**Kick-off: carton-handling robot**

A contract packer needs a six-axis floor robot with a carton gripper to take filled cartons off a conveyor and stack them on pallets. It runs its own lines for 16 hours a day and pays for every repair. We plan 400 robots a year. The price aim is €38,000 ex works, without the control cabinet.

**What it must do**
- Carry 165 kg at the tool flange, tool included. Heavier tools will follow.
- Reach 2.4 m from the pedestal's axis with the gripper hanging straight down, and face any direction, because pallets stand all round.
- Turn at 90°/s or more on the first three axes and 130°/s or more on the last three.
- Return to a taught place within ±1 mm at the jaw tips.
- Grip cartons 330 mm wide and up to 40 kg. A carton must not drop when power or air fails.
- Weigh no more than 1,145 kg with the gripper, for the site's lifting gear.

**What it meets**
- Floor: eight M20 sleeves, threaded 20 mm deep, at ±270/±335 and ±332/±358 mm from the pedestal's centre.
- Tools: ISO 9409-1-125-6-M10.
- Supply: a 200 V three-phase cabinet, whose cables end in three size 24 B heavy-duty plugs, and air at 6 bar in 6 mm hose.
- Surroundings: indoors, 5 to 40 °C, cardboard dust.

**Repairs**
The packer's own fitter must be able to change any motor without taking the arm's links apart, and set the positions again without re-teaching. The robot must keep its positions through a month switched off. Wearing parts should be catalogue items where possible.

**Our shop**
We are a machine builder with casting, machining and gear cutting. We can't grind gear teeth, and hand deburring is our bottleneck.

## Design

## What the load asks of each joint

165 kg is 1,619 N. I set the links at 285 mm forward to the shoulder, 1,150 mm to the elbow, then 250 up and 1,225 forward to the wrist. With the lower arm 76° forward, the wrist centre reaches 285 + 1,150 sin 76° + 1,250 = 2,651 mm. A low layer at 2.4 m is then not worked at full stretch.

The payload alone puts 1,619 × 2.366 = 3,830 N m on the shoulder with the tool hanging. With the arm's own weight and a margin I allow 10,170 N m at the shoulder and 4,340 N m at the elbow.

## Where the weight goes

| Question | Option | At the brief's limits | Result |
|---|---|---|---|
| Shoulder gravity | Drive alone | 10,170 N m against a 5,880 N m reducer | out |
| | Counterweight 600 mm behind | 6,600 / (9.81 × 0.6) = 1,120 kg | out |
| | Spring balancer | 6,600 N m for about 130 kg | chosen |
| Elbow drive | Motor at the shoulder, parallel link | dead points keep it under 180°; the elbow swings 236.5° | out |
| | Motor at the elbow | 29.5 kg × 9.81 × 1.116 = 323 N m more on the shoulder | chosen |
| Wrist motors | At the wrist | 31.5 kg × 9.81 × 1.225 = 379 N m on the elbow | out |
| | Beside the elbow, with shafts through the forearm | about 53 N m | chosen |

## The balancer

Three nested springs, 121 N/mm together, draw a rod inward. The rod is pinned 222 mm behind the shoulder axis. At 76° forward the springs are compressed 251 mm: 121 × 251 = 30.4 kN, on a lever of 218 mm, gives 6,600 N m. Upright, the pull falls to about 2.5 kN. It rises again as the arm leans back, so one unit helps both ways. That leaves the drive 3,570 N m, but its worst pose is about 30° forward with the forearm stretched out, where the springs pull less. The load there is 4,340 + 5,830 × sin 30° / sin 76° = 7,340 N m. The balancer takes 1,730 of it and the drive about 5,600.

## Drives

Cycloidal reducers carry each joint on their own bearings; only the tilting housing has a further one, on its far side.

| Axis | Needed | Rated / peak | Speed |
|---|---|---|---|
| S turret | acceleration only | 3,770 / 9,430 N m | 110°/s |
| L shoulder | about 5,600 after the balancer | 5,880 / 14,700 | 110°/s |
| U elbow | 4,340 | 5,880 / 14,700 | 110°/s |
| R roll | 700 | 1,000 / 2,500 | 175°/s |
| B bend | 700 | 960 / 2,400 | 150°/s |
| T flange | small with a centred carton | 600 / 1,500 | 240°/s |

The 700 N m is a 40 kg carton 1,025 mm from the B axis (402 N m) plus about 300 N m of gripper. A full 165 kg may have its centre 300 mm beyond the flange: 1,619 × 0.525 = 850 N m, which leaves B some torque for the wrist's own weight.

L and U turn their motors at 110 / 6 × 201 = 3,685 rpm, under the 4,000 limit. A 4.4 kW motor on U would give 28.4 × 201 × 0.85 = 4,850 N m, only 12% over the holding load. U therefore takes the shoulder's 5.5 kW motor. The three wrist motors are alike, which serves the price and the packer's spares shelf.

## Gears we can't grind

The wrist's spur gears sit ahead of the reducers, so their play is divided down. Along the B train the meshes add up to about 0.7 mm at the last wheel's 64 mm pitch radius. Divided by 64 and by the 41:1 reducer, that is 0.27 mm at the jaw tips, 1,015 mm away. Hobbed and case-hardened teeth are good enough, and they keep the price down. The mitre gears are bought with ground teeth.

The aluminium forearm grows more than its steel tube: 11 × 10⁻⁶ × 552 mm × 50 K = 0.30 mm. The tube's front bearing has 0.6 mm of float.

## Facing any direction, and stopping

A fixed stop on the turret would take its own width out of the circle. A pawl that the turret's dog throws over leaves the full ±180°. On L and U, lugs on the lower arm meet a buffered steel block. Peak torque gives 14,700 / 0.192 = 77 kN, or 244 MPa of shear in one 20 mm dowel.

## Holding a carton

One jaw is fixed and one slides on two rails, so no centring linkage is needed. The opening runs from 374 to 299 mm. An 80 mm cylinder pulls 2,820 N at 6 bar. Gripping 182 mm below the cylinder makes 513 N m, or 257 N m on each carriage, which is rated at 560. A valve with a closed middle and a non-return fitting at the supply traps the air if either supply fails.

## Pieces and how they are made

At 400 a year, patterns and core boxes pay for themselves. Castings get draft, and 3 mm of stock on machined faces. From the elbow outward the castings are aluminium, but for the tilting housing.

| Pieces | Material | Process |
|---|---|---|
| Base | cast iron | cored sand casting, milled |
| Turret, lower arm, balancer shell, tilting housing | ductile iron | cored sand casting, machined |
| Elbow casing, forearm, wrist body, balancer cap | aluminium A356, T6 temper | sand casting, heat-treated, machined |
| Spur gears, cross pinions | 16MnCr5 | turned, hobbed, case-hardened, seats ground |
| Drive shafts, balancer rod, pins, trunnion | 42CrMo4 | turned; shafts and rod also ground |
| Spring disc, tool flange | C45 | turned |
| Springs | spring steel | coiled, shot peened |
| Stop blocks, pawl | S355 | milled; laser-cut |
| Connector box and panel | DC01 | laser-cut; box bent and welded |
| Guards, brackets, disc | S235 | laser-cut, some bent |
| Extension | S235 | turned ends welded to tube |
| Covers, cartridges, cable guide, gripper frame, jaws | 6061-T6 | milled, turned or laser-cut |
| Push rod | stainless 303 | turned |
| Grip strips | NBR | die-cut |

The forearm is 148 mm outside and 121 inside at its neck. With the tool held straight out, 1,619 × 1.19 + 540 × 0.66 = 2,280 N m there gives 13 MPa. The M10 screws at its root and on the wrist body press harder: 33 kN on 219 mm² of washer is 150 MPa. A356 yields at about 85 MPa as cast, but at 165 or more in the T6 temper, so the foundry hardens all four aluminium castings. That leaves little for scatter in the preload, so a tightening torque that keeps it within 33 kN is to be worked out. Small cut pieces are tumbled, which spares hand deburring.

Motors, reducers, bearings, seals, mitre gears, rails, cylinder and valve are bought.

## Cables

Three inlets on the base take the cabinet's plugs. The trunk lies in a slack coil in the base's drum, then rises through the hollow S axis; its 1,040 mm between two clamps share the turn. Sleeved loops pass the shoulder and elbow. The gripper's hose and lead cross the wrist outside, in a conduit with two loops.

## Assembly and service

The order is base, S reducer, turret, shoulder, lower arm, balancer, elbow, forearm, wrist, cables, gripper. The balancer is pinned with its springs nearly free, and its nut then draws up the preload.

Each motor comes off from outside with its pinion. Its brake goes with it, so the arm must be propped first. At the shoulder a prop isn't enough: with the flange empty, the balancer's 6,600 N m can outpull the arm's 10,170 − 3,830 = 6,340 N m and throw it up. The shoulder needs a bolted lock that holds both ways at whatever angle a dead motor leaves the arm, its size to be worked out. Every joint has 6 mm gauge holes for setting zero. The back-up board has two battery sockets, so a new cell goes in before the old one comes out.

## Check against the brief

The model that follows doesn't yet have the shoulder lock, the rod lock or the stronger stops; all three hold up its release.

- **165 kg at the flange:** not yet shown for L, with the tool hanging and the arm reaching forward. It holds about 5,600 of 5,880 N m at worst, on an allowance for the arm's weight, so that moment must be worked out from the pieces' masses, and L's heat over a 16-hour day tested. Stretched out backwards over itself it would need up to about 6,800, so that pose is for lighter loads. The tilting moments on the reducers' bearings are to be confirmed with their supplier.
- **2.4 m reach, gripper hanging:** met with the jaw tips from the floor up to about 0.77 m; higher layers must stand closer in.
- **Any direction:** met, ±180°.
- **Speeds:** met by ratio, 110°/s against 90 and at least 150°/s against 130; the fastest motor, R's, turns at 175 / 6 × 81 × 61 / 39 = 3,695 of 4,000 rpm; full-speed duty needs all eight floor holes bolted, so each has its stud.
- **±1 mm:** to be tested.
- **Cartons:** width met; holding on through a lasting failure missed. With an assumed friction of 0.3, 5 bar holds 1,410 N against 392 N. Grip, and how long it lasts without air, are to be tested. Trapped air leaks away in the end and the carton drops, so the cylinder needs a spring-applied rod lock. How it is fed with air, perhaps by a further valve, and how much of the push rod's length it takes are to be worked out.
- **1,145 kg:** missed. I estimate about 1,300 kg. The balancer and gripper must be lifted separately. That leaves about 1,300 − 130 − 50 = 1,120 kg, so near the limit that the rest must be weighed before it goes on the site's gear. Taking out 155 kg would mean new castings, so the packer must be asked whether three lifts will do.
- **Floor, tool face and supplies:** met in size, with eight M20 studs at ±270/±335 and ±332/±358 mm, six M10 threads on a 125 mm circle, three 24 B inlets and a 6 mm air fitting. The studs' pull at full speed is to be worked out, and the packer asked what the sleeves bear.
- **Dust and 5 to 40 °C:** to be tested.
- **Catalogue wearing parts:** met for reducers, bearings, seals, bushes and buffers; the spur gears, balancer springs and grip strips are our own.
- **16 hours a day:** life not shown. That of reducers, bearings and gears must be calculated for the packer's cycle, and the moving cables need an endurance test.
- **Motor change and zero:** met by layout for five motors; missed for the shoulder motor, which mustn't come off until its lock is worked out and fitted; the fitter's time and the accuracy of the new zero are to be tested.
- **Positions kept for a month:** met; six encoders draw 0.6 mA, so a 4 Ah cell lasts about 6,700 hours. A cell that runs flat with the power off does cost the positions.
- **€38,000:** not costed, which must be done before release. Shared motors, hobbed teeth and sand castings serve it.

Weak spots, of which I accept only the wrist's circlip:
- That the stops hold the drives' peak torque isn't shown beyond the stress in the L and U dowels; catching an overrun at full speed is missed. After one, the stop's parts are changed. An arm that breaks through could hit someone, so buffers, blocks, dowels and pawl, and the lugs, dog and post that they bear on, must be sized to catch it at full speed with 165 kg. That energy is to be worked out and the stops tested; longer buffers take swing from L and U, but S must keep its whole turn, and L the 62° at which the straight arm reaches 285 + 2,400 × sin 62° = 2,404 mm.
- If every cycle runs the lower arm from upright to beyond about 65° forward, the springs tire early and would have to be changed at overhaul. Their fatigue life is to be worked out, and the packer asked whether he'll bear that repair.
- A circlip inside the wrist must come off before the wrist body does.
- At large turns the tool conduit slides over the guard disc's chamfered rim. Its wear is to be tested; if it rubs through, the loop or its clamps must move.

design.py (build123d, millimetres) builds the pieces and their assembly, and ends with product, the parts list, where each made piece names the folder of its shop programs. Its other words: bodies: what moves as one, the first standing still; joins: how the copies of a body hold; joints: a tree, each at 0 in the pose drawn; stops: copies that meet at the end of a range; loops: pins that close a linkage; couples: gears, screws, belts and cables; followers: pushed along until they touch; springs: their two ends; order: each copy with the way it comes from, and how far; show: about six seconds of the product at work; stands: false if it is held, hung or bolted down; mounted: what a wall, door or bench holds; pushed: stays until it is moved on; yearly: how many are made in a year; spec: the ratings, loads, sizes and flows of such a product; drives: what moves each axis; tools: tool points with their payload; harnesses: wires and cables with their ends, holds and runs, cut to length; tolerances: datums, sizes and fits that matter, by piece. Part 1 of 5:

FILE: design.py
"""Six-axis floor robot of the 165 kg class with a pneumatic carton gripper.

Axes: S turret, L shoulder, U elbow, R forearm roll, B wrist bend, T flange.
Castings are drawn about their own joint, turned pieces along z as (diameter, z, chamfer).
"""
import math
from collections import namedtuple
from functools import cache

from build123d import *


# way: the side from which a feature is cut; level: the face that it starts in; spots: its places in that face
Holes = namedtuple("Holes", "way level spots d depth kind sink", defaults=("plain", None))  # kind: plain, blind (tapped), tapped (through), reamed, reamed through
Seat = namedtuple("Seat", "way level spot d floor cored", defaults=(0,))  # a round machined step; cored: the opening that is there before
Reducer = namedtuple("Reducer", "nose_d nose body_d flange_d front back spigot_d length bore gear_d planet_d")
Motor = namedtuple("Motor", "square corner pilot circle screw flange stator brake encoder shaft_d shaft key end_screw")
Bearing = namedtuple("Bearing", "bore outside width")
PITCH = {3: 0.5, 4: 0.7, 5: 0.8, 6: 1, 8: 1.25, 10: 1.5, 12: 1.75, 16: 2, 20: 2.5}
CLEAR = {3: 3.4, 4: 4.5, 5: 5.5, 6: 6.6, 8: 9, 10: 11, 12: 13.5, 16: 17.5, 20: 22}


def polar(r, angle, centre=(0, 0)):
    return centre[0] + r * math.cos(math.radians(angle)), centre[1] + r * math.sin(math.radians(angle))


def circle_of(d, count, start=0.0, centre=(0, 0)):
    return [polar(d / 2, start + 360 * k / count, centre) for k in range(count)]


def corners(u, v, centre=(0, 0)):
    return [(centre[0] + a * u, centre[1] + b * v) for a, b in ((1, 1), (-1, 1), (-1, -1), (1, -1))]


def three_groups(rows, start=0.0):
    return [polar(r, start + 120 * k + a) for k in range(3) for r, angles in rows for a in angles]


def tight(outside):
    """The seat of a bearing's outer ring, a light press. Shafts are drawn at the nominal size, on which the ring's own minus tolerance presses"""
    return outside - 0.02


# ---------------------------------------------------------------- links and pose
SHOULDER_X, SHOULDER_Z, LOWER_ARM, ELBOW_RISE, FOREARM, FLANGE = 285, 650, 1150, 250, 1225, 225
SHOULDER, PAYLOAD = (SHOULDER_X, SHOULDER_Z), 165
POSE_L, POSE_U, POSE_B, POSE_T = -7, 8, 86.5, 17
HEADING = -30  # the base stands turned about z on the floor
ANCHOR_L, ANCHOR_DEPTH = 100, 20  # the M20 studs screw this deep into threaded sleeves, which are part of the concrete floor
STOCK, DRAFT, PILOT_PLAY, EDGE_BREAK = 3, 1.5, 0.06, 0.3

# ---------------------------------------------------------------- bought drive units
S_REDUCER = Reducer(390, 11, 480, 506, 75, 108, 440, 133, 104, 100, 124)
MAIN_REDUCER = Reducer(290, 42, 340, 420, 82, 107, 340, 132, 66, 60, 96)
R_REDUCER = Reducer(150, 5, 172, 208, 8, 24, 172, 72, 42, 46, 40)
B_REDUCER = Reducer(150, 5, 172, 208, 30, 46, 172, 72, 27, 40, 34)
T_REDUCER = Reducer(130, 4, 164, 190, 31, 45, 150, 62, 32, 30, 40)
MAIN_LIMITS, WRIST_LIMITS, T_LIMITS = (5880, 14700), (1000, 2500), (600, 1500)  # what the reducers bear, rated and at peak, N m
S_RATIO, MAIN_RATIO, R_RATIO, B_RATIO, T_RATIO = 40, 201, 81, 41, 51
MAIN_MOTOR = Motor(180, 230, 114.3, 200, 12, 18, 145, 45, 45, 35, 79, (10, 8, 50), 12)
SHOULDER_MOTOR = MAIN_MOTOR._replace(stator=185)
WRIST_MOTOR = Motor(130, 165, 110, 145, 8, 12, 118, 32, 30, 22, 58, (6, 6, 32), 8)
MOTOR_SHOULDER = 8
B6001, B6003, B6202, B6302 = Bearing(12, 28, 8), Bearing(17, 35, 10), Bearing(15, 35, 11), Bearing(15, 42, 13)
B6906, B6909, B6814, B6820 = Bearing(30, 47, 9), Bearing(45, 68, 12), Bearing(70, 90, 10), Bearing(100, 125, 13)
HK1512, HK2012, HK2016, HK3012 = Bearing(15, 21, 12), Bearing(20, 26, 12), Bearing(20, 26, 16), Bearing(30, 37, 12)  # drawn-cup needle bearings
SEAL_15, SEAL_30, SEAL_50 = Bearing(15, 21, 3), Bearing(30, 37, 4), Bearing(50, 62, 7)
SEAT_6202, SEAT_6906 = tight(B6202.outside), tight(B6906.outside)
CUP_PRESS = 0.03  # R6, the seat of a drawn cup in light alloy
CIRCLIPS = {12: (11.5, 1, 3.3), 15: (14.3, 1, 3.6), 17: (16.2, 1, 3.8), 20: (19, 1.2, 4), 30: (28.6, 1.5, 4.5), 45: (42.5, 1.75, 6.7)}  # DIN 471: groove, thickness, lug
BORE_CIRCLIPS = {28: (29.4, 1.2, 4.5), 42: (44.5, 1.75, 5.9)}  # DIN 472
SPLINE_MODULE, SPLINE_PLAY, SPLINE_DEPTH, SPLINE_PILOT, HOB_RUNOUT = 0.5, 0.04, 0.9, 11, 6.5  # 20 degree involute splines; each hub is centred on a plain pilot behind its spline
WASHER_M10 = (10.5, 20, 2)  # ISO 7089, 300 HV
MAIN_CASE_R = 195
S_CASE_SPOTS, MAIN_CASE_SPOTS = circle_of(474, 16, 11.25), circle_of(2 * MAIN_CASE_R, 20, 9)
WRIST_CASE_SPOTS, T_CASE_SPOTS = circle_of(190, 12, 15), circle_of(177, 12, 15)
S_CARRIER_SPOTS = [polar(168, side + a) for side in (0, 180) for a in (60, 120, 137, 154, 180, 193)]
MAIN_CARRIER_ROWS = ((118, (-18, -6, 6, 18)), (94, (-15, 0, 15)))
SHOULDER_CLOCK, ELBOW_CLOCK = 10, 30
R_CARRIER_SPOTS = [polar(63, side + a) for side in (90, 270) for a in (-33, -11, 11, 33)]
B_CARRIER_SPOTS = three_groups(((45, (-22, 0, 22)),))
T_CARRIER_SPOTS = three_groups(((52, (-17, 17)),))
R_DOWEL_ANGLE = 35  # the carrier's spigot centres the wrist body, and one dowel in a radial slot clocks it
R_DOWEL_SPOT = polar(63, R_DOWEL_ANGLE)
ZERO_PIN = 6  # each joint is mastered by a pin, R and T by a two-pin gauge, in a pair of reamed holes

# ---------------------------------------------------------------- end stops, about 3 degrees past the controller's limits but for L's rear one; angles count from the top toward the front
S_RANGE, L_RANGE, U_RANGE, OVERRUN = (-180, 180), (-60, 76), (-170, 66.5), 3  # U against the lower arm; with L it gives 230 degrees up and 142.5 down from level
BUFFER_D, BUFFER_H, BUFFER_STUD = 32, 16, 12
STOP_BORE, STOP_R, STOP_T, STOP_HALF = 346, 192, 36, 43  # a steel block on the reducer's flange, with a buffer at each end; lugs on the lower arm meet them squarely
L_STOP, U_STOP = -99, 45  # the middle of the block
STOP_SPOTS, STOP_DOWEL_SPOTS = [polar(MAIN_CASE_R, a) for a in (-27, -9, 9, 27)], [(STOP_R, 0)]
STOP_DOWEL = (20, 40)
PAWL_X, PAWL_AT, PAWL_T, PAWL_PLAY = -327, (0, 233), 20, 0.5  # the turret's dog throws it over, so that S has a whole turn
PAWL_L, PAWL_HEAD, PAWL_HUB, PAWL_WING, PAWL_SWING = 90, 28, 30, 56, 30
PAWL_TOE, PAWL_TOE_GAP = (86, 100), 8  # from, to along the wing; its height over the tunnel's roof as the wing meets the buffer

# ---------------------------------------------------------------- base
BASE_PLATE, BASE_ROUND, BASE_TOP, TUNNEL_X, TUNNEL_W, TUNNEL_H = 35, 700, 175, -352, 340, 163
FOOT = [(120, 300), (318, 398, 12), (372, 398, 8), (372, 335, 12), (305, 150), (222, 108), (92, 230)]
ANCHOR_SPOTS = corners(270, 335) + corners(332, 358)
FLOOR_HOLES = Holes("+Z", BASE_PLATE, ANCHOR_SPOTS, CLEAR[20], BASE_PLATE, sink=(40, 2))
BASE_SEAT = Seat("+Z", BASE_TOP, (0, 0), S_REDUCER.spigot_d, 147, 432)
BASE_FACE = Seat("+Z", BASE_TOP + STOCK, (0, 0), 516, BASE_TOP, BASE_SEAT.cored)
GUIDE_SEAL = Seat("+Z", 143, (0, 0), 100, 132, 86)  # in the web that keeps the S reducer's grease from the cables
BASE_TAPS = Holes("+Z", BASE_TOP, S_CASE_SPOTS, 12, 25, "blind")
BASE_CLAMP, BASE_EARTH = Holes("+Z", 14, [(-185, -62)], 6, 14, "tapped"), Holes("-X", TUNNEL_X, [(-135, 90)], 6, 12, "blind")
FLOOR_EARTH = Holes("+Z", BASE_PLATE, [polar(296, 238)], 6, 12, "blind")
FLOOR_PINS = Holes("+Z", BASE_PLATE, corners(316, 305), 12, BASE_PLATE, "reamed through")
BASE_DRAIN, DRAIN_STEP = Holes("+Y", 262, [(0, 145)], 10, 49, "tapped"), 130
POST_FACE, POST_TOP, POST_STEP, S_ZERO = PAWL_X + PAWL_PLAY, 278, 194, [(-290, 0)]
POST_BORE = Holes("-X", POST_FACE, [PAWL_AT], 24, 46, "reamed")
POST_BUFFERS = Holes("+Z", PAWL_AT[1] - PAWL_HUB - BUFFER_H, [(-335, side * PAWL_WING) for side in (-1, 1)], 8, BUFFER_STUD + 2, "blind")
BOX_SPOTS = corners(135, 50, (0, 90))
TUNNEL_TAPS = Holes("-X", TUNNEL_X, BOX_SPOTS, 8, 16, "blind")
BASE_HOLES = [FLOOR_HOLES, FLOOR_PINS, FLOOR_EARTH, BASE_TAPS, TUNNEL_TAPS, BASE_EARTH, BASE_DRAIN, POST_BORE, POST_BUFFERS, Holes("+Z", POST_TOP, S_ZERO, ZERO_PIN, 14, "reamed")]
BOX_DEPTH, BOX_LOW, BOX_HIGH, BOX_SHEET, BOX_LIP = 122, 12, 335, 2.5, 24
PANEL_X = TUNNEL_X - BOX_DEPTH - BOX_SHEET
BOX_WINDOW = (200, 100, 85)  # wide, high, height of its middle
PANEL_SPOTS = [(y, z) for y in (-155, 155) for z in (40, 174, 308)]
INLETS, AIR_INLET, USER_INLET = {"lower power": (-100, 145), "upper power": (0, 145), "signal": (100, 145)}, (-45, 50), (45, 50)
INLET_CUTOUT, INLET_SCREWS = (35, 112), (32, 130)  # heavy-duty bulkhead housing, size 24 B
CLINCH_HOLE, PANEL_EARTH_AT = 5.4, (-120, 45)
BOARD_AT, BOARD_SIZE, BOARD_HOLES, BOARD_STAND = (60, 265), (80, 56), corners(35, 23), 10
BATTERY_AT, BATTERY_HOLES = (-70, 265), [(-34, 0), (34, 0)]

# ---------------------------------------------------------------- turret
DECK_D, DECK_FACE, DECK_MID, DECK_TOP, DOME_TOP, BOSS_TOP, S_PAD = 640, 283, 294, 305, 345, 365, 381
S_MODULE, S_WHEEL_TEETH, S_PINION_TEETH, S_WHEEL_Z = 2.5, 96, 24, 303
S_MOTOR_AT = (0, S_MODULE * (S_WHEEL_TEETH + S_PINION_TEETH) / 2)
S_WHEEL_SPOTS, GUIDE_SPOTS = circle_of(130, 6), circle_of(98, 3, 30)
L_CARRIER_Y, U_CARRIER_Y, HUB_DEPTH = -47, -197, 65
L_FACE, U_FACE = L_CARRIER_Y + MAIN_REDUCER.back, U_CARRIER_Y + MAIN_REDUCER.back
BALANCER_Y, PIVOT, CHEEK_GAP, CHEEK_T = -150, (-382, 614), 160, 34
NEAR_CHEEK, FAR_CHEEK = BALANCER_Y - CHEEK_GAP - CHEEK_T - 4, BALANCER_Y + CHEEK_GAP + CHEEK_T + 4  # machined outer faces
DECK_CLAMPS, CLAMP_PITCH, CLAMP_HEIGHT, HOSE_D = [(-155, 480), (-10, 474)], 66, 66, 48
DECK_CLAMP_SPOTS = [(x, z + side * CLAMP_PITCH / 2) for x, z in DECK_CLAMPS for side in (-1, 1)]
PIVOT_SPOTS = circle_of(76, 4, 45)

# ---------------------------------------------------------------- lower arm: z, rear x, ridge from x, ridge to x, front x, ridge y, front edge y, far y
ARM_ROWS = [(-60, -96, -56, 70, 150, -236, -206, -68), (30, -100, -60, 70, 182, -266, -222, -66), (130, -104, -66, 70, 190, -294, -228, -66),
            (220, -106, -72, 62, 186, -292, -230, -72), (390, -104, -72, 50, 162, -281, -232, -86), (610, -102, -72, 32, 134, -263, -230, -102),
            (810, -100, -72, 25, 108, -251, -226, -114), (900, -102, -74, 22, 106, -249, -224, -156), (990, -116, -86, 40, 114, -248, -226, -159),
            (1080, -142, -112, 84, 142, -248, -228, -160)]
ARM_PARTING, ARM_WALL, ARM_RIDGE, ARM_SPANS = -180, 10, -296, 24
ARM_HOLLOW = (90, 990)  # from z, to z
SHOULDER_HUB_D, SHOULDER_RECESS_D, SHOULDER_FLOOR = 352, 296, -184
ELBOW_HUB_D, ELBOW_RECESS_D, ELBOW_FLOOR, ELBOW_FACE = 336, 272, -228, -247
CRANK_PIN, LUG_D, FORK_GAP = (-222, 15), 120, 48
UPPER_PAD, LOWER_PAD, GUARD_SHEET, GUARD_PLATE = -266, -298, 4, 5
UPPER_GUARD_SPOTS, LOWER_GUARD_SPOTS, STRAP_SPOTS = [(10, 632), (-45, 720)], [(5, 300), (5, 330)], [(-36, 366), (44, 366)]
UPPER_SADDLE, LOWER_SADDLE, SADDLE_PITCH, SADDLE_T = (-55, 784), (-60, 318), 72, 2

# ---------------------------------------------------------------- balancer, along its own z from the pivot
SHELL_D, SHELL_BAND_D, SHELL_BORE, SHELL_REAR, SHELL_FRONT, SHELL_FLOOR = 304, 316, 276, -145, 372, 350
SPRING_FREE = 490
OUTER_SPRING, MIDDLE_SPRING, INNER_SPRING = (270, 25, 5.25), (214, 21, 6.75), (166, 17, 9)  # outside, wire, active coils; 121 N/mm and 30 kN together
CAP_SPOTS, CAP_SPIGOT = circle_of(295, 8, 22.5), 279.8
ROD_D, ROD_L, ROD_THREAD, EYE_REACH = 45, 463, 33, 92
ROD_BUSH, ROD_WIPER = Bearing(ROD_D, 50, 50), Bearing(ROD_D, 55, 7)  # ISO 3547: the wrapped bush takes its bore from the H7 seat, and runs dry

# ---------------------------------------------------------------- elbow casing and forearm, x from the elbow
CASING_REAR, CASING_FRONT, WING_PAD, WING_T = 262, 368, -173, 8
ROLL_AXIS = (0, ELBOW_RISE)
MODULE, FACE, MOTOR_OFFSET = 2, 12, 100
MOTOR_TEETH = {"R": 39, "B": 44, "T": 49}  # stepped, so that each pinion passes the wheels behind its own
SHAFT_TEETH = {axis: 2 * MOTOR_OFFSET // MODULE - teeth for axis, teeth in MOTOR_TEETH.items()}
MOTOR_ANGLES = {"R": -42, "B": 42, "T": 162}
MOTOR_SPOTS = {axis: polar(MOTOR_OFFSET, a, ROLL_AXIS) for axis, a in MOTOR_ANGLES.items()}
GEAR_PLANES, WHEEL_LENGTH, B_WHEEL_LENGTH = {"T": 287, "B": 306, "R": 330}, 18, 16
FOREARM_SPOTS, FOREARM_FLANGE, COLLAR_X = circle_of(200, 12, 15), 18, 994
FOREARM_PILOT, FOREARM_DOWEL = 130, [(0, 100)]
WING_SPOTS = corners(22, 48, (326, 172))

# ---------------------------------------------------------------- wrist, from its centre
MITRE_TEETH, MITRE_FRONT, MITRE_BACK, SHAFT_TIP = 30, 24, 45, 20
MITRE_CUTTER_R, MITRE_MEAN, MITRE_BACKLASH, SHIM_T, SHIMS = 25.4, 37, 0.1, 0.5, {15: 21, 30: 36}  # shims: shaft, outside
B_PINION_TEETH, IDLER_TEETH, B_WHEEL_TEETH, T_PINION_TEETH, T_WHEEL_TEETH = 30, 36, 64, 42, 58
T_CROSS = -MODULE * (T_PINION_TEETH + T_WHEEL_TEETH) / 2
B_CROSS = T_CROSS - MODULE * (B_PINION_TEETH + IDLER_TEETH) / 2
CROSS_SPOTS = [(T_CROSS, 0), (B_CROSS, 0)]
WRIST_BACK = COLLAR_X + R_REDUCER.back - FOREARM
TILT_HALF, GEAR_FLOOR, GEAR_SEAT, T_PLANE, B_PLANE, GEAR_RIM = 64, 76, 84, 92, 107, 124
WRIST_D, WRIST_RIM = 266, -139
COVER_SPOTS, TRUNNION_SPOTS, T_CARTRIDGE_SPOTS = circle_of(246, 8), circle_of(88, 4, 45), circle_of(60, 4, 45)
CARTRIDGE_SPOTS = [(T_CROSS - 40, z) for z in (-31, 31)]
DOWEL_SPOTS = [((T_CROSS + B_CROSS) / 2, z) for z in (-22, 22)]
GEAR_COVER_SPOTS = [(76, 0)] + [(x, side * z) for side in (-1, 1) for x, z in ((20, 73.5), (-75, 59.5), (-170, 43))]
GEAR_COVER_DOWELS, B_ZERO = [(-140, 49), (54, -53)], [(0, -76)]  # B is mastered with the tool straight down
TOOL_SPOTS, TOOL_PILOT = circle_of(125, 6), 80  # ISO 9409-1-125-6-M10, centring bore 80 H7

# ---------------------------------------------------------------- gripper, z down from the flange face
DISC_D, DISC_T, TUBE_D, TUBE_WALL, EXTENSION, EXTENSION_FLANGE_D, EXTENSION_FLANGE_T = 340, 6, 101.6, 6, 347, 188, 18
DISC_CHAMFER = 1.5
FOOT_CIRCLE = 160  # the lower flange: ten M8 at 30 degrees, with a gap on the near side and the dowel on the far side
FOOT_SPOTS, FOOT_DOWEL = [polar(FOOT_CIRCLE / 2, side + a) for side in (0, 180) for a in range(-60, 61, 30)], (0, FOOT_CIRCLE / 2)
FRAME_L, FRAME_W, FRAME_H, FRAME_CHAMFER = 372, 220, 60, 4
FRAME_TOP = -DISC_T - EXTENSION
FRAME_UNDER = FRAME_TOP - FRAME_H
RAIL_Y, RAIL_X, RAIL_L, CARRIAGE_X, CARRIAGE_H = 62, -50, 270, -105, 30
RAIL_HOLES = [-120, -60, 0, 60, 120]
SLIDE_T, SPACER_T, GUSSET_T, GUSSET_Y = 15, 30, 20, 100
MOVING_JAW_X, FIXED_JAW_X, JAW_T, JAW_W, JAW_TIP, JAW_SHOULDER = -184, 193, 12, 460, -790, -604
BLOCK_W, BLOCK_T, BLOCK_LIP, BLOCK_RELIEF, BLOCK_GROOVE = 56, 24, 11, 8, 3  # each jaw plate stands on the lips of four blocks, which straddle the backs of its gussets
BLOCK_H, TALL_BLOCK_H = 46, 70
MOVING_BLOCKS, FIXED_BLOCKS = [(-491, BLOCK_H), (-577, BLOCK_H)], [(-481, TALL_BLOCK_H), (-587, BLOCK_H)]  # middle and height, at the top and at the shoulder
MOVING_BACK, FIXED_BACK, CARRIER_OVERHANG = MOVING_JAW_X + BLOCK_T, FIXED_JAW_X - BLOCK_T, 17
MOVING_GUSSET, FIXED_GUSSET, GUSSET_STRUT = (115, 142), (78, 168), 14  # along the frame, down the jaw
CYLINDER_Z, CYLINDER_L, STROKE = -523, 129, 75
STRIP_LEVELS, STRIP_T, STRIP_CORNER = [-660, -705, -750], 3, 3
VALVE_X, JUNCTION_X = 90, -70


# ================================================================ modelling helpers
AXES = {"X": Vector(1, 0, 0), "Y": Vector(0, 1, 0), "Z": Vector(0, 0, 1)}
CUT = Mode.SUBTRACT


def sense(way):
    return -1 if way[0] == "-" else 1


def plane(axis, level):
    """The sketch plane square to an axis: (y, z) across X, (x, z) across Y, (x, y) across Z."""
    return {"X": Plane.YZ.offset(level), "Y": Plane.XZ.offset(-level), "Z": Plane.XY.offset(level)}[axis[-1]]


def point(axis, level, spot):
    return plane(axis, level).from_local_coords(spot)


def outline(points):
    """A face through (u, v) or (u, v, corner radius)."""
    ends, edges = [], []
    if sum(a[0] * b[1] - a[1] * b[0] for a, b in zip(points, points[1:] + points[:1])) < 0:
        points = points[::-1]
    for before, here, after in zip(points[-1:] + points[:-1], points, points[1:] + points[:1]):
        at, r = Vector(*here[:2]), here[2] if len(here) > 2 else 0
        a, b = (Vector(*before[:2]) - at).normalized(), (Vector(*after[:2]) - at).normalized()
        half = math.radians(a.get_angle(b)) / 2
        ends.append((at + a * (r / math.tan(half)), at + (a + b).normalized() * (r / math.sin(half) - r), at + b * (r / math.tan(half))) if r else (at,))
    for here, after in zip(ends, ends[1:] + ends[:1]):
        edges += [Edge.make_three_point_arc(*here)] if len(here) > 1 else []
        edges.append(Edge.make_line(here[-1], after[0]))
    face = Face(Wire(edges))
    return face if face.normal_at().Z > 0 else -face


def inset(points, wall):
    return Face(outline(points).outer_wire().offset_2d(-wall)) if wall else outline(points)


def oblong(u0, u1, v0, v1, r=0):
    return outline([(u0, v0, r), (u1, v0, r), (u1, v1, r), (u0, v1, r)])


def rounds(d, spots=((0, 0),)):
    with BuildSketch() as sketch:
        with Locations(*spots):
            Circle(d / 2)
    return sketch.sketch


def merged(*shapes, less=()):
    with BuildSketch() as sketch:
        for shape in shapes:
            add(shape)
        for shape in less:
            add(shape, mode=CUT)
    return sketch.sketch


def prism(sketch, axis, start, end, mode=Mode.ADD, draft=0):
    """Extrudes a sketch from one level to another; with draft it narrows on the way."""
    way = AXES[axis[-1]] * math.copysign(1, end - start)
    faces = [plane(axis, start) * face for face in sketch.faces()]
    return extrude([f if f.normal_at().dot(way) > 0 else -f for f in faces], amount=abs(end - start), taper=draft, mode=mode)


def broken(profile):
    """A turned profile with its chamfers cut, as (diameter, z)."""
    out = []
    for before, here, after in zip(profile[-1:] + profile[:-1], profile, profile[1:] + profile[:1]):
        for other in (before, after) if len(here) > 2 else ():
            share = here[2] / math.hypot((other[0] - here[0]) / 2, other[1] - here[1])
            out.append((here[0] + (other[0] - here[0]) * share, here[1] + (other[1] - here[1]) * share))
        out += [here] if len(here) == 2 else []
    return out


def revolved(profile, axis="Z", spot=(0, 0), mode=Mode.ADD, arc=(0, 360)):
    """Revolves (diameter, level, corner radius) about an axis through spot."""
    origin, along, across = point(axis, 0, spot), AXES[axis], plane(axis, 0).x_dir
    section = Plane(origin, x_dir=across, z_dir=across.cross(along)) * outline([(p[0] / 2, *p[1:]) for p in profile])
    return revolve(section.rotate(Axis(origin, along), arc[0]), Axis(origin, along), arc[1] - arc[0], mode=mode)


def turned(profile):
    return revolved(broken(profile))


def sleeve(bore, outside, start, end, mode=Mode.ADD):
    return revolved([(bore, start), (outside, start), (outside, end), (bore, end)], mode=mode)


def drill(*patterns, spin=0):
    holes = []
    for h in patterns:
        mouth = [(h.sink[0], 0), h.sink, (h.d, h.sink[1])] if h.sink else [(h.d, 0)]
        runout = [(h.d - PITCH[h.d], h.depth + extra) for extra in (0, 2 * PITCH[h.d])] if h.kind == "blind" else [(h.d - PILOT_PLAY, h.depth + extra) for extra in (0, 1)] if h.kind == "reamed" else []
        wall = [*mouth, (h.d, h.depth), *runout]
        hole = revolved([(d, h.level - sense(h.way) * depth) for d, depth in [(0, 0), *wall, (0, wall[-1][1])]], h.way[-1], mode=Mode.PRIVATE)
        holes += [Rot(0, 0, spin) * Pos(point(h.way, 0, spot)) * hole for spot in h.spots]
    if holes:
        add(holes, mode=CUT, clean=False)


def bore(*seats):
    for seat in seats:
        prism(rounds(seat.d, [seat.spot]), seat.way, seat.level, seat.floor, CUT)


def shifted(spots, by):
    return [(u + by[0], v + by[1]) for u, v in spots]


def bent(path, t):
    """The section of a sheet whose middle follows path, with an inside bend radius of one thickness."""
    sides = ([], [])
    for k, here in enumerate(path):
        a = (Vector(*path[max(k, 1)]) - Vector(*path[max(k, 1) - 1])).normalized()
        b = (Vector(*path[k + 1]) - Vector(*here)).normalized() if k + 1 < len(path) else a
        mitre, turn = Vector(-a.Y - b.Y, a.X + b.X) * (t / 2 / (1 + a.dot(b))), a.cross(b).Z
        for side, hand in zip(sides, (1, -1)):
            side.append((here[0] + hand * mitre.X, here[1] + hand * mitre.Y, 0 if abs(turn) < 1e-6 else t if hand * turn > 0 else 2 * t))
    return outline(sides[0] + sides[1][::-1])


def between(rows, at):
    """The row at a height, on curves that pass through the given rows and never overshoot them."""
    rates = [[(v - u) / (b[0] - a[0]) for u, v in zip(a, b)] for a, b in zip(rows, rows[1:])]
    slopes = [rates[0], *([2 * p * q / (p + q) if p * q > 0 else 0 for p, q in zip(a, b)] for a, b in zip(rates, rates[1:])), rates[-1]]
    k = max(i for i in range(len(rows) - 1) if rows[i][0] <= at)
    h = rows[k + 1][0] - rows[k][0]
    t = (at - rows[k][0]) / h
    return [(1 + 2 * t) * (1 - t) ** 2 * a + t * (1 - t) ** 2 * h * p + t * t * (3 - 2 * t) * b + t * t * (t - 1) * h * q
            for a, b, p, q in zip(rows[k], rows[k + 1], slopes[k], slopes[k + 1])]


BACKLASH = 0.12


def half_tooth(module, teeth, r, backlash=BACKLASH):
    """Half the angle, in degrees, that a 20 degree involute tooth takes up at radius r."""
    base = module * teeth / 2 * math.cos(math.radians(20))
    involute = lambda a: math.tan(a) - a
    return math.degrees((math.pi * module / 2 - backlash) / (module * teeth) + involute(math.radians(20)) - involute(math.acos(min(base / r, 1))))


def cut_teeth(module, teeth, start, end, backlash=BACKLASH):
    """Cuts spur teeth into a blank along z; one tooth points to +x."""
    pitch = module * teeth / 2
    root, tip = pitch - 1.25 * module, pitch + 1.2 * module
    foot = max(root, pitch * math.cos(math.radians(20)))
    gaps = []
    for k in range(teeth):
        middle = 360 * (k + 0.5) / teeth
        left, right = ([polar(r, middle + hand * (180 / teeth - half_tooth(module, teeth, r, backlash))) for r in (root, foot, pitch, tip)] for hand in (1, -1))
        edges = [Edge.make_three_point_arc(*flank[1:]) for flank in (left, right)] + [Edge.make_line(left[i], right[i]) for i in (0, 3)]
        edges += [Edge.make_line(*flank[:2]) for flank in (left, right) if foot > root]
        gaps.append(Face(Wire(edges)))
    prism(Compound(gaps), "Z", start, end, CUT)


def spline_teeth(shaft_d):
    return round(shaft_d / SPLINE_MODULE) - 2


def spline_bore(shaft_d):
    return shaft_d - 2 * SPLINE_DEPTH


def spline_corners(shaft_d):
    """The broach's section; one of the shaft's teeth points to +x."""
    teeth = spline_teeth(shaft_d)
    radii = (spline_bore(shaft_d) / 2, SPLINE_MODULE * teeth / 2, shaft_d / 2)
    return [polar(r, 360 * k / teeth - hand * half_tooth(SPLINE_MODULE, teeth, r, 0)) for k in range(teeth) for hand in (1, -1) for r in radii[::hand]]


def broach_spline(shaft_d, start, end):
    prism(outline(spline_corners(shaft_d)), "Z", start, end, CUT)


def keyway_reach(shaft_d, key):
    return shaft_d / 2 + {6: 2.8, 10: 3.3}[key[0]]  # DIN 6885


def cut_keyway(shaft_d, start, end, key):
    prism(oblong(0, keyway_reach(shaft_d, key), -key[0] / 2, key[0] / 2), "Z", start, end, CUT)


def key_outline(middle, key):
    with BuildSketch() as sketch:
        with Locations((0, middle)):
            SlotOverall(key[2], key[0], rotation=90)
    return sketch.sketch


def groove(shaft_d, face, side):
    """A circlip groove as (diameter, from, to); the ring lies on that side of face."""
    d, thick, _ = CIRCLIPS[shaft_d]
    return (d, *sorted((face, face + side * (thick + 0.1))))


def bore_groove(way, face, spot, bore_d):
    """The groove of a bore circlip that lies on a bearing's face."""
    d, thick, _ = BORE_CIRCLIPS[bore_d]
    return Seat(way, face + sense(way) * (thick + 0.1), spot, d, face, bore_d)


def cut_grooves(grooves):
    for d, start, end in grooves:
        sleeve(d, d + 6, start, end, CUT)


# ================================================================ base
def feet():
    return [outline([(a * p[0], b * p[1], *p[2:]) for p in FOOT]) for a, b in corners(1, 1)]


@cache
def base_outside():
    with BuildPart() as part:
        revolved([(0, -STOCK), (BASE_ROUND, -STOCK), (BASE_ROUND - 4, BASE_PLATE), (680, BASE_PLATE), (672, 46, 4), (646, 46, 4), (638, BASE_PLATE),
                  (520, BASE_PLATE, 10), (510, BASE_TOP + STOCK), (0, BASE_TOP + STOCK)])
        for foot in feet():
            prism(foot, "Z", -STOCK, BASE_PLATE, draft=3)
        prism(oblong(TUNNEL_X - 7, -150, -TUNNEL_W / 2 - 3, TUNNEL_W / 2 + 3, 14), "Z", -STOCK, TUNNEL_H, draft=DRAFT)
        for angle in (-90, 0, 90):  # pads on the rim, by which it is lined up
            prism(Rot(0, 0, angle) * oblong(330, BASE_ROUND / 2 + 5, -40, 40, 3), "Z", -STOCK, BASE_PLATE, draft=3)
        prism(oblong(-18, 18, 240, BASE_DRAIN.level + 7, 4), "Z", BASE_PLATE - 5, 160, draft=DRAFT)
        prism(oblong(TUNNEL_X - 2.5, -300, -76, 76, 6), "Z", TUNNEL_H, POST_BUFFERS.level, draft=DRAFT)
        prism(oblong(POST_FACE - 5, -260, -36, 36, 6), "Z", TUNNEL_H, POST_TOP, draft=DRAFT)
    return part.part


@cache
def base_room():
    """The hollow of drum and cable tunnel, the grease room above the web and the reliefs between the feet, with their core prints"""
    with BuildPart() as part:
        revolved([(524, -20), (656, -20), (660, -STOCK), (652, 20, 8), (528, 20, 8), (520, -STOCK)])
        for foot in feet():
            prism(foot, "Z", -STOCK, BASE_PLATE, CUT)
        prism(oblong(-400, -250, -130, 130), "Z", 6, BASE_PLATE, CUT)
        revolved([(0, 14), (486, 14, 12), (486, 112, 12), (450, 131, 12), (136, 131), (124, 126), (GUIDE_SEAL.cored, 126), (GUIDE_SEAL.cored, GUIDE_SEAL.level), (124, GUIDE_SEAL.level),
                  (136, 139), (BASE_SEAT.cored, 139, 5), (BASE_SEAT.cored, BASE_TOP + STOCK), (424, 215), (0, 215)])
        prism(oblong(-118, 118, 16, 145, 16), "X", TUNNEL_X - 50, -256)
        prism(oblong(-118, 118, 16, 104, 16), "X", -256, -150)
    return part.part


def make_base():
    with BuildPart() as part:
        add(base_outside())
        add(base_room(), mode=CUT)
        prism(rounds(1200), "Z", 0, -2 * STOCK, CUT)
        prism(oblong(-40, 40, POST_STEP, POST_TOP), "X", POST_FACE, TUNNEL_X, CUT)
        prism(oblong(-20, 20, DRAIN_STEP, BASE_TOP), "Y", BASE_DRAIN.level, BASE_DRAIN.level + 10, CUT)
        prism(oblong(-200, 200, -10, 200), "X", TUNNEL_X, TUNNEL_X - 20, CUT)
        bore(BASE_FACE, BASE_SEAT, GUIDE_SEAL)
        drill(*BASE_HOLES, BASE_CLAMP)
    return part.part


# ================================================================ the hub that carries a main reducer and its motor, on turret and elbow casing
def hub_outside(face, spot):
    revolved([(0, face - STOCK), (424, face - STOCK), (424, face + 34, 8), (370, face + 42, 20), (236, face + HUB_DEPTH - 4), (232, face + HUB_DEPTH + STOCK),
              (0, face + HUB_DEPTH + STOCK)], "Y", spot)


def hub_room(face, spot):
    revolved([(0, face - 20), (332, face - 20), (332, face + 28), (250, face + 34), (106, face + 34), (106, face + HUB_DEPTH + 20), (0, face + HUB_DEPTH + 20)], "Y", spot)


def hub_seats(face, spot):
    pad = face + HUB_DEPTH
    return {"reducer face": Seat("-Y", face - STOCK, spot, 428, face, 332), "reducer spigot": Seat("-Y", face, spot, MAIN_REDUCER.spigot_d, face + 26, 332),
            "motor face": Seat("+Y", pad + STOCK, spot, 236, pad, 106), "motor pilot": Seat("+Y", pad, spot, MAIN_MOTOR.pilot, pad - 8, 106)}


def hub_holes(face, spot):
    pad = face + HUB_DEPTH
    return [Holes("-Y", face, circle_of(2 * MAIN_CASE_R, len(MAIN_CASE_SPOTS), 0, spot), 12, 26, "blind"), Holes("+Y", pad, circle_of(MAIN_MOTOR.circle, 4, 45, spot), 12, 20, "blind"),
            Holes("+Y", pad, [polar(102, 180, spot)], 10, 31, "tapped")]


# ================================================================ turret
CHEEK = [(-52, 569, 30), (-121, 653, 30), (-215, 655, 20), (-330, 640), (-420, 590), (-350, 508, 40), (-250, 425, 40)]


DECK_UNDER, NECK_X, NECK_WALL = 286, 106, 18
NECK = [(NECK_X, DECK_UNDER), (285, DECK_UNDER), (296, 400, 60), (440, 455, 24), (492, 572), (495, 650), (450, 750), (NECK_X, 750)]
NECK_SIDE = [(L_FACE + 3, DECK_UNDER), (215, DECK_UNDER), (190, 540, 120), (L_FACE + 36, 750), (L_FACE + 3, 750)]
NECK_PLAN = [(NECK_X, 0), (NECK_X, 215), (232, 215, 60), (425, 152, 60), (496, L_FACE + 36), (496, 0)]
DOG_W, DOG_UNDER = 26, 308


@cache
def near_cheek():
    """It leans out from the deck to pass the balancer; its foot spreads onto the dome."""
    inner, outer = BALANCER_Y - CHEEK_GAP - 4, NEAR_CHEEK + 4
    with BuildPart() as part:
        prism(outline([(18, DECK_UNDER), (18, 528, 20), (-52, 528, 10), *CHEEK, (-132, 405, 60), (-116, DECK_UNDER)]), "Y", -400, -100)
        prism(outline([(inner, 700), (outer, 700), (outer, 415, 60), (-280, DECK_UNDER), (-200, DECK_UNDER), (-180, 330), (inner, 452, 80)]), "X", -500, 50, Mode.INTERSECT)
    return part.part


@cache
def neck(wall=0):
    """A closed box from the dome to the back of the shoulder hub, which runs on past both sides of the motor; with a wall, the hollow in it."""
    with BuildPart() as part:
        prism(inset(NECK, wall), "Y", L_FACE, 240)
        prism(inset(NECK_SIDE, wall), "X", 0, 520, Mode.INTERSECT)
        prism(inset(NECK_PLAN, wall), "Z", DECK_UNDER + 1.6 * wall, 800, Mode.INTERSECT)
        revolved([(d - 2 * wall, z + rise * wall) for d, z, rise in ((620, 280, 0), (620, DECK_TOP, 1), (760, 410, 1), (760, 280, 0))], mode=CUT)
        revolved([(0, L_FACE), (240 + 2 * wall, L_FACE), (240 + 2 * wall, L_FACE + HUB_DEPTH), (260 + 2 * wall, 240), (0, 240)], "Y", SHOULDER, CUT)
        if wall:
            revolved([(0, L_FACE), (430, L_FACE), (430, L_FACE + 44, 12), (0, L_FACE + 76)], "Y", SHOULDER, CUT)
    return part.part


@cache
def turret_outside():
    with BuildPart() as part:
        revolved([(0, DECK_FACE - 8), (416, DECK_FACE - 8), (424, DECK_UNDER), (DECK_D - 4, DECK_UNDER), (DECK_D, 289), (DECK_D, DECK_TOP - 3), (DECK_D - 6, DECK_TOP), (528, DECK_TOP),
                  (516, DECK_TOP + 6), (490, DOME_TOP, 14), (170, DOME_TOP), (160, BOSS_TOP + STOCK), (0, BOSS_TOP + STOCK)])
        prism(oblong(-102, NECK_X + 12, S_MOTOR_AT[1] - 92, S_MOTOR_AT[1] + 96, 48), "Z", DECK_MID, S_PAD + STOCK, draft=DRAFT)
        prism(outline([(-92, 296), (-92, 440), *CHEEK, (-230, 296)]), "Y", FAR_CHEEK - CHEEK_T + 5, FAR_CHEEK - 4)
        # neck and shoulder hub, with the chin and two ribs
        add(neck())
        hub_outside(L_FACE, SHOULDER)
        for x, top in ((NECK_X, 470), (214, 425)):
            prism(outline([(-48, DECK_UNDER), (L_FACE + 20, DECK_UNDER), (L_FACE + 20, top), (-40, top, 20)]), "X", x, x + 24)
        prism(merged(outline([(420, 494), (440, 468, 8), (498, 564, 8), (470, 574)]), less=[rounds(432, [SHOULDER])]), "Y", 16, L_FACE + 20)
        # limit dog at the front of the deck
        prism(outline([(225, 298), (312, 298), (322, DOG_UNDER), (PAWL_T - PAWL_X, DOG_UNDER, 5), (PAWL_T - PAWL_X, 345), (225, 345)]), "Y", -DOG_W / 2, DOG_W / 2)
        prism(outline([(225, 341), (388, 341, 5), (388, 360, 5), (225, 352)]), "Y", -DOG_W / 2, 41)
        prism(outline([(225, 298), (312, 298), (312, 345), (225, 345)]), "Y", 0, L_FACE + 20)
        revolved([(0, -10), (46, -10, 6), (46, 38, 6), (0, 38)], "Y", (340, 376))
        prism(Rot(0, 0, -28) * oblong(262, 306, -16, 16, 6), "Z", DECK_MID, DECK_TOP + 20, draft=5)
        # balancer cheeks
        add(near_cheek())
        for inner, outer in ((BALANCER_Y - CHEEK_GAP, NEAR_CHEEK - STOCK), (BALANCER_Y + CHEEK_GAP, FAR_CHEEK + STOCK)):
            prism(rounds(132, [PIVOT]), "Y", inner, outer, draft=3)
        prism(outline([(-335, 560, 6), (-205, 560, 6), (-205, 578, 6), (-335, 578, 6)]), "Y", NEAR_CHEEK + 6, NEAR_CHEEK - 2, draft=15)
        for x, z in DECK_CLAMPS:
            prism(oblong(x - 22, x + 22, z - 46, z + 46, 8), "Y", NEAR_CHEEK + 8, NEAR_CHEEK - STOCK)
        for arc in ((66, 232), (245, 270), (280, 345)):  # reliefs under the dome; the walls of the neck and the near cheek bridge them
            revolved([(416, DECK_FACE - 8), (421, 324), (429, 328), (458, 328), (466, 324), (497, DECK_FACE - 8)], mode=CUT, arc=arc)
        prism(outline([(-248, 270), (-304, 388, 8), (-294, 402, 8), (-220, 334), (-212, 322), (-212, 270)]), "X", -86, -6, CUT)
    return part.part


@cache
def turret_rooms():
    """Gear room of the S axis, grease room of the L axis, and the hollow of the neck with its window"""
    with BuildPart() as part:
        revolved([(0, 250), (374, 250), (382, DECK_FACE - 8), (382, DECK_FACE - STOCK), (260, DECK_FACE - STOCK), (256, 326), (74, 326), (74, BOSS_TOP + STOCK), (70, 395), (0, 395)])
        revolved([(0, 270), (74, 270), (74, 293), (100, 296), (106, 340), (106, S_PAD + STOCK), (102, 410), (0, 410)], spot=S_MOTOR_AT)
        prism(oblong(-66, 66, 76, 176, 20), "Z", 296, 326)
        hub_room(L_FACE, SHOULDER)
        add(neck(NECK_WALL))
        prism(rounds(56, [(190, 420)]), "Y", 160, 250)
    return part.part


TURRET_SEATS = {"carrier spigot": Seat("-Z", DECK_FACE - 8, (0, 0), S_REDUCER.nose_d, DECK_FACE, 256),
                "centre bearing": Seat("-Z", 326, (0, 0), tight(B6820.outside), 339, 74),
                "seal": Seat("-Z", 339, (0, 0), 120, 352, 74),
                "S motor pilot": Seat("+Z", S_PAD, S_MOTOR_AT, MAIN_MOTOR.pilot, S_PAD - 8, 106),
                "guide bore": Seat("+Z", BOSS_TOP, (0, 0), 80, 351, 74)}
CHEEK_SEATS = {"near pivot face": Seat("-Y", NEAR_CHEEK - STOCK, PIVOT, 134, NEAR_CHEEK),
               "near pin": Seat("-Y", NEAR_CHEEK, PIVOT, 50, NEAR_CHEEK + 39),
               "far pivot face": Seat("+Y", FAR_CHEEK + STOCK, PIVOT, 134, FAR_CHEEK),
               "far pin": Seat("+Y", FAR_CHEEK, PIVOT, 50, FAR_CHEEK - 39),
               **{f"clamp pad {k + 1}": Seat("-Y", NEAR_CHEEK - STOCK, spot, 104, NEAR_CHEEK) for k, spot in enumerate(DECK_CLAMPS)}}
UNDER_S_MOTOR = [spot for spot in S_CARRIER_SPOTS if math.dist(spot, S_MOTOR_AT) < MAIN_MOTOR.square / 2]
TURRET_BOLTS = [Holes("+Z", level, spots, CLEAR[16], level - DECK_FACE, sink=(26, level - DECK_FACE - 45))
                for level, spots in ((S_PAD, UNDER_S_MOTOR), (DOME_TOP, [spot for spot in S_CARRIER_SPOTS if spot not in UNDER_S_MOTOR]))]
S_GREASE = Holes("+Z", DOME_TOP, [polar(108, 300)], 10, 19, "tapped", (20, 2))
TURRET_TIES = [Holes("+Z", DOME_TOP, [(-200, -16)], 6, 12, "blind"), Holes("+Z", DECK_TOP, [(-226, -170), (-252, 142), (30, 286)], 6, 12, "blind")]
DECK_HOLES = [*TURRET_BOLTS, S_GREASE, *TURRET_TIES, Holes("+Z", S_PAD, circle_of(MAIN_MOTOR.circle, 4, 45, S_MOTOR_AT), 12, 20, "blind"), Holes("+Z", BOSS_TOP, GUIDE_SPOTS, 5, 13, "tapped")]
CHEEK_HOLES = [Holes("-Y", NEAR_CHEEK, shifted(PIVOT_SPOTS, PIVOT), 8, 16, "blind"),
               Holes("+Y", FAR_CHEEK, shifted(PIVOT_SPOTS, PIVOT), 8, 16, "blind"), Holes("-Y", NEAR_CHEEK, DECK_CLAMP_SPOTS, 6, 16, "blind")]
TURRET_HOLES = [*DECK_HOLES, *hub_holes(L_FACE, SHOULDER), *CHEEK_HOLES, Holes("-Z", DECK_UNDER, S_ZERO, ZERO_PIN, DECK_TOP - DECK_UNDER, "reamed through")]
TURRET_TOOLING = Holes("+Z", DECK_TOP, [polar(292, a) for a in (55, 130, 200, 315)], 8.5, 19)  # for the fixture's screws
S_PAD_FACE, GUIDE_FACE = (-103, 103, S_MOTOR_AT[1] - 103, S_MOTOR_AT[1] + 103, 62.5), Seat("+Z", BOSS_TOP + STOCK, (0, 0), 116, BOSS_TOP, 70)


def make_turret():
    with BuildPart() as part:
        add(turret_outside())
        add(turret_rooms(), mode=CUT)
        prism(oblong(*S_PAD_FACE), "Z", S_PAD, S_PAD + STOCK, CUT)
        bore(GUIDE_FACE, *TURRET_SEATS.values(), *hub_seats(L_FACE, SHOULDER).values(), *CHEEK_SEATS.values())
        drill(*TURRET_HOLES, TURRET_TOOLING)
    return part.part


# ================================================================ lower arm
def arm_section(z, wall=0):
    """A flat ridge, a wide facet to the front edge, and flanks with draft from the parting."""
    _, rear, ridge0, ridge1, front, ridge, edge, far = between(ARM_ROWS, z)
    rear, front, ridge, edge, far, slope = rear + wall, front - wall, ridge + wall, edge + 0.7 * wall, far - wall, 0.03
    flank = lambda x, y, way: (x + way * slope * abs(y - ARM_PARTING), y, 16 - wall / 2)
    waist = lambda x: [] if wall else [(x, ARM_PARTING)]
    return plane("Z", z) * outline([flank(rear, ridge + 26, 1), (ridge0 + wall / 2, ridge, 14), (ridge1, ridge, 30), flank(front, edge, -1), *waist(front),
                                    flank(front, far, -1), flank(rear, far, 1), *waist(rear)])


def arm_beam(wall=0):
    """Skin and hollow run through the same stations, so that the wall between them is even."""
    start, end = ARM_ROWS[0][0], ARM_ROWS[-1][0]
    return loft([arm_section(start + (end - start) * k / ARM_SPANS, wall) for k in range(ARM_SPANS + 1)])


BRIDGE_BOSS, GATE_PAD = (-38, -8), -178
BRIDGE = [(-235, 60), (-170, 150, 120), (-70, 205, 90), (20, 200), (88, 140), (8, 10), (-40, -42), (-225, -32)]
BRIDGE_WINDOW = [(-186, 92, 8), (-135, 152, 60), (-62, 182, 40), (24, 166, 10), (-44, 41, 20), (-148, 32, 12)]


# Leaning back, only the lug's draft lies between the limit and the buffer, which so has its stroke before the arm reaches the balancer
L_LUG_FACES = (L_STOP + STOP_HALF - L_RANGE[0], 360 + L_STOP - STOP_HALF - L_RANGE[1] - OVERRUN)
L_LUGS = [(L_LUG_FACES[0], L_LUG_FACES[0] + 20), (L_LUG_FACES[1] - 20, L_LUG_FACES[1])]  # the upper one
U_LUG = (U_STOP + STOP_HALF + U_RANGE[1] + OVERRUN, 360 + U_STOP - STOP_HALF + U_RANGE[0] - OVERRUN)
LUG_ROOT, L_LUG_TIP, U_LUG_TIP = -74, L_CARRIER_Y + MAIN_REDUCER.front - 5, U_CARRIER_Y + MAIN_REDUCER.front - 5
ZERO_ANGLE = 126  # from the stop block to the zero holes in the reducer's flange


def lug_outline(inner, outer, angles, centre=(0, 0)):
    start, end = (90 - angle for angle in angles)
    rims = [[polar(r, a, centre) for a in (start, (start + end) / 2, end)] for r in (inner + 1, outer)]
    return outline([(*corner, 5) for corner in rims[0] + rims[1][::-1]])

@cache
def lower_arm_outside():
    with BuildPart() as part:
        arm_beam()
        prism(oblong(-200, 200, 1015, 1100), "Y", -159, -130, CUT)
        revolved([(0, -224), (SHOULDER_HUB_D - 3, -224, 12), (SHOULDER_HUB_D, ARM_PARTING), (SHOULDER_HUB_D - 7, -64), (328, -58), (324, -12), (318, -9), (0, -9)], "Y")
        revolved([(0, ELBOW_FACE), (ELBOW_HUB_D - 4, ELBOW_FACE, 16), (ELBOW_HUB_D, ARM_PARTING), (ELBOW_HUB_D - 2, -158), (0, -158)], "Y", (0, LOWER_ARM))
        prism(rounds(SHOULDER_RECESS_D + 8), "Y", ARM_RIDGE - 4, SHOULDER_FLOOR, CUT, 3)
        prism(rounds(ELBOW_RECESS_D + 4, [(0, LOWER_ARM)]), "Y", ELBOW_FACE - 4, ELBOW_FLOOR, CUT, 10)
        prism(rounds(116, [(0, LOWER_ARM)]), "Y", ELBOW_FLOOR, ELBOW_FLOOR - 6, draft=15)
        # the bridge that carries the balancer's crank pin
        prism(outline(BRIDGE), "Y", ARM_PARTING, ARM_RIDGE, draft=DRAFT)
        prism(outline(BRIDGE), "Y", ARM_PARTING, -84, draft=DRAFT)
        prism(rounds(118, [BRIDGE_BOSS]), "Y", ARM_PARTING, ARM_RIDGE - 4, draft=DRAFT)
        prism(rounds(LUG_D + 4, [CRANK_PIN]), "Y", ARM_PARTING, ARM_RIDGE - 2 - STOCK, draft=DRAFT)
        prism(rounds(LUG_D + 4, [CRANK_PIN]), "Y", ARM_PARTING, -80, draft=DRAFT)
        prism(outline(BRIDGE_WINDOW), "Y", ARM_RIDGE - 6, SHOULDER_FLOOR, CUT, 2)
        # pads for the cable guards, the boss below the elbow and the knob on the back
        prism(oblong(-66, 28, 612, 864, 10), "Y", -240, UPPER_PAD - STOCK, draft=3)
        prism(outline([(-60, 232, 10), (22, 232, 10), (22, 346, 8), (58, 346, 10), (58, 382, 10), (-60, 382, 10)]), "Y", -272, LOWER_PAD - STOCK, draft=3)
        prism(outline([(0, 908), (96, 908, 36), (96, 984, 36), (0, 984)]), "Y", -220, -252, draft=5)
        prism(oblong(-148, -95, 452, 504, 24), "Y", ARM_PARTING, -232, draft=3)
        prism(oblong(-148, -95, 452, 504, 24), "Y", ARM_PARTING, -160, draft=3)
        # stop lugs
        for angles in L_LUGS:
            prism(lug_outline(STOP_BORE / 2, 214, angles), "Y", LUG_ROOT, L_LUG_TIP, draft=DRAFT)
            prism(lug_outline(152, 190, angles), "Y", LUG_ROOT, -14, draft=DRAFT)
        prism(lug_outline(STOP_BORE / 2, 250, U_LUG, (0, LOWER_ARM)), "Y", -163, U_LUG_TIP, draft=DRAFT)
        prism(oblong(-36, 36, GATE_PAD - 2, -165), "Y", ARM_PARTING, ARM_PARTING - 28, draft=1)  # where the runner is cut off
    return part.part


@cache
def lower_arm_rooms():
    """The hollow of the beam with its windows, both hubs' recesses and the fork for the rod end."""
    with BuildPart() as part:
        arm_beam(ARM_WALL)
        prism(oblong(-200, 200, *ARM_HOLLOW), "Y", -320, -40, Mode.INTERSECT)
        prism(merged(rounds(SHOULDER_HUB_D - 8), outline(BRIDGE)), "Y", -320, -40, CUT)
        prism(oblong(-32, 20, 450, 570, 25), "Y", -240, -305, draft=3)
        prism(rounds(44, [(-50, 910)]), "Y", -215, -275, draft=3)
        prism(rounds(84, [(30, 330), (10, 700)]), "Y", -130, -45, draft=3)
        prism(rounds(282), "Y", L_CARRIER_Y + STOCK, 15, draft=2)
        posts = [Rot(0, 0, SHOULDER_CLOCK + 120 * k) * outline([(78, -36, 12), (117, -56, 12), (134, 0, 90), (117, 56, 12), (78, 36, 12)]) for k in range(3)]
        prism(merged(rounds(320), less=posts), "Y", SHOULDER_FLOOR + 16, -76)
        prism(merged(rounds(220), less=posts), "Y", -76, L_CARRIER_Y + STOCK)
        prism(rounds(282, [(0, LOWER_ARM)]), "Y", U_CARRIER_Y + STOCK, -135, draft=2)
        prism(outline([(-320, -90), (-180, -90), (-168, 20, 30), (-190, 170), (-320, 170)]), "Y", BALANCER_Y - FORK_GAP / 2, BALANCER_Y + FORK_GAP / 2)
        prism(rounds(56, [CRANK_PIN]), "Y", ARM_RIDGE - 30, -217)
        prism(rounds(32, [CRANK_PIN]), "Y", -217, -55)
        prism(merged(rounds(80, [BRIDGE_BOSS]), outline([(-160, -20, 8), (-30, -24), (56, 118, 8), (30, 134, 8), (-36, 24), (-160, 18, 8)])), "Y", ARM_RIDGE + 16, SHOULDER_FLOOR - 14)
        prism(rounds(64, [BRIDGE_BOSS]), "Y", SHOULDER_FLOOR - 14, SHOULDER_FLOOR + 18)
    return part.part


ARM_SEATS = {"shoulder spigot": Seat("+Y", -9, (0, 0), MAIN_REDUCER.nose_d, L_CARRIER_Y, 150),
             "elbow spigot": Seat("+Y", -158, (0, LOWER_ARM), MAIN_REDUCER.nose_d, U_CARRIER_Y),
             "lug face": Seat("-Y", ARM_RIDGE - 2 - STOCK, CRANK_PIN, LUG_D + 4, ARM_RIDGE - 2, 56),
             "pin shank": Seat("-Y", ARM_RIDGE - 2, CRANK_PIN, 64, -214, 32),
             "far relief": Seat("+Y", -80, CRANK_PIN, 64, -100, 32),
             "pin journal": Seat("-Y", -214, CRANK_PIN, 40, -99, 32)}
SHOULDER_BOLTS = Holes("-Y", SHOULDER_FLOOR, three_groups(MAIN_CARRIER_ROWS, SHOULDER_CLOCK), CLEAR[12], L_CARRIER_Y - SHOULDER_FLOOR, sink=(20, 7))
ELBOW_BOLTS = Holes("-Y", ELBOW_FLOOR, shifted(three_groups(MAIN_CARRIER_ROWS, ELBOW_CLOCK), (0, LOWER_ARM)), CLEAR[12], U_CARRIER_Y - ELBOW_FLOOR, sink=(20, 6))
ARM_GREASE = [Holes("-Y", SHOULDER_FLOOR, [(47, -58)], 10, 16, "tapped", (20, 2)), Holes("-Y", ELBOW_FLOOR - 6, [(0, LOWER_ARM + 22)], 10, 37, "tapped", (20, 2))]
CRANK_PIN_SPOTS = circle_of(92, 6)
L_ZERO, U_ZERO = [polar(MAIN_CASE_R, 90 - L_STOP + ZERO_ANGLE)], [polar(MAIN_CASE_R, 90 - U_STOP - ZERO_ANGLE, (0, LOWER_ARM))]
ARM_ZEROS = [Holes("-Y", LUG_ROOT, L_ZERO, 9, 84), Holes("+Y", L_LUG_TIP, L_ZERO, ZERO_PIN, 21, "reamed through"),
             Holes("-Y", -252, U_ZERO, 9, 112), Holes("+Y", U_LUG_TIP, U_ZERO, ZERO_PIN, 21, "reamed through")]
ARM_HOLES = [SHOULDER_BOLTS, ELBOW_BOLTS, *ARM_GREASE, *ARM_ZEROS, Holes("-Y", ARM_RIDGE - 2, shifted(CRANK_PIN_SPOTS, CRANK_PIN), 6, 14, "blind"),
             Holes("-Y", UPPER_PAD, UPPER_GUARD_SPOTS, 6, 10, "blind"), Holes("-Y", LOWER_PAD, LOWER_GUARD_SPOTS + STRAP_SPOTS, 6, 10, "blind")]
ARM_TOOLING = [Holes("+Y", -86, [(-6, 475), (-6, 545)], 8.5, 28), Holes("+Y", -238, [(0, 700)], 8.5, 32)]  # for the fixture's screws
GATE_FACE = (-48, 48, GATE_PAD - 34, GATE_PAD, 10)
ARM_PADS = [((-70, 32, 608, 868), UPPER_PAD), ((-64, 62, 228, 386), LOWER_PAD)]


def make_lower_arm():
    with BuildPart() as part:
        add(lower_arm_outside())
        add(lower_arm_rooms(), mode=CUT)
        for pad, level in ARM_PADS:
            prism(oblong(*pad), "Y", level, level - 2 * STOCK, CUT)
        prism(oblong(*GATE_FACE), "Y", ARM_PARTING - 30, ARM_PARTING + 1, CUT)
        bore(*ARM_SEATS.values())
        for access in ARM_ZEROS[::2]:  # each ends in the drill's point
            floor = access.level + access.depth
            revolved([(0, floor), (access.d, floor), (0, floor + 0.3 * access.d)], "Y", access.spots[0], CUT)
        drill(*ARM_HOLES, *ARM_TOOLING)
    return part.part


# ================================================================ balancer shell and cap
@cache
def shell_outside():
    with BuildPart() as part:
        revolved([(0, SHELL_REAR - STOCK), (SHELL_BAND_D, SHELL_REAR - STOCK), (SHELL_BAND_D, 10, 10), (SHELL_D, 40, 10), (SHELL_D, SHELL_FRONT - 14, 4), (SHELL_D - 44, SHELL_FRONT, 4), (0, SHELL_FRONT)])
        for side in (-1, 1):
            prism(rounds(116), "Y", side * 120, side * (CHEEK_GAP - 1.5 + STOCK), draft=5)
        prism(oblong(-70, 70, -40, 70, 12), "X", 120, 162, draft=8)  # lifting pad
    return part.part


@cache
def shell_room():
    with BuildPart() as part:
        revolved([(0, SHELL_REAR - 70), (SHELL_BORE, SHELL_REAR - 70), (SHELL_BORE, SHELL_FLOOR, 5), (116, SHELL_FLOOR, 8), (100, 270, 6), (44, 270), (44, 330 + STOCK),
                  (78, 330 + STOCK), (80, SHELL_FRONT + 50), (0, SHELL_FRONT + 50)])
    return part.part
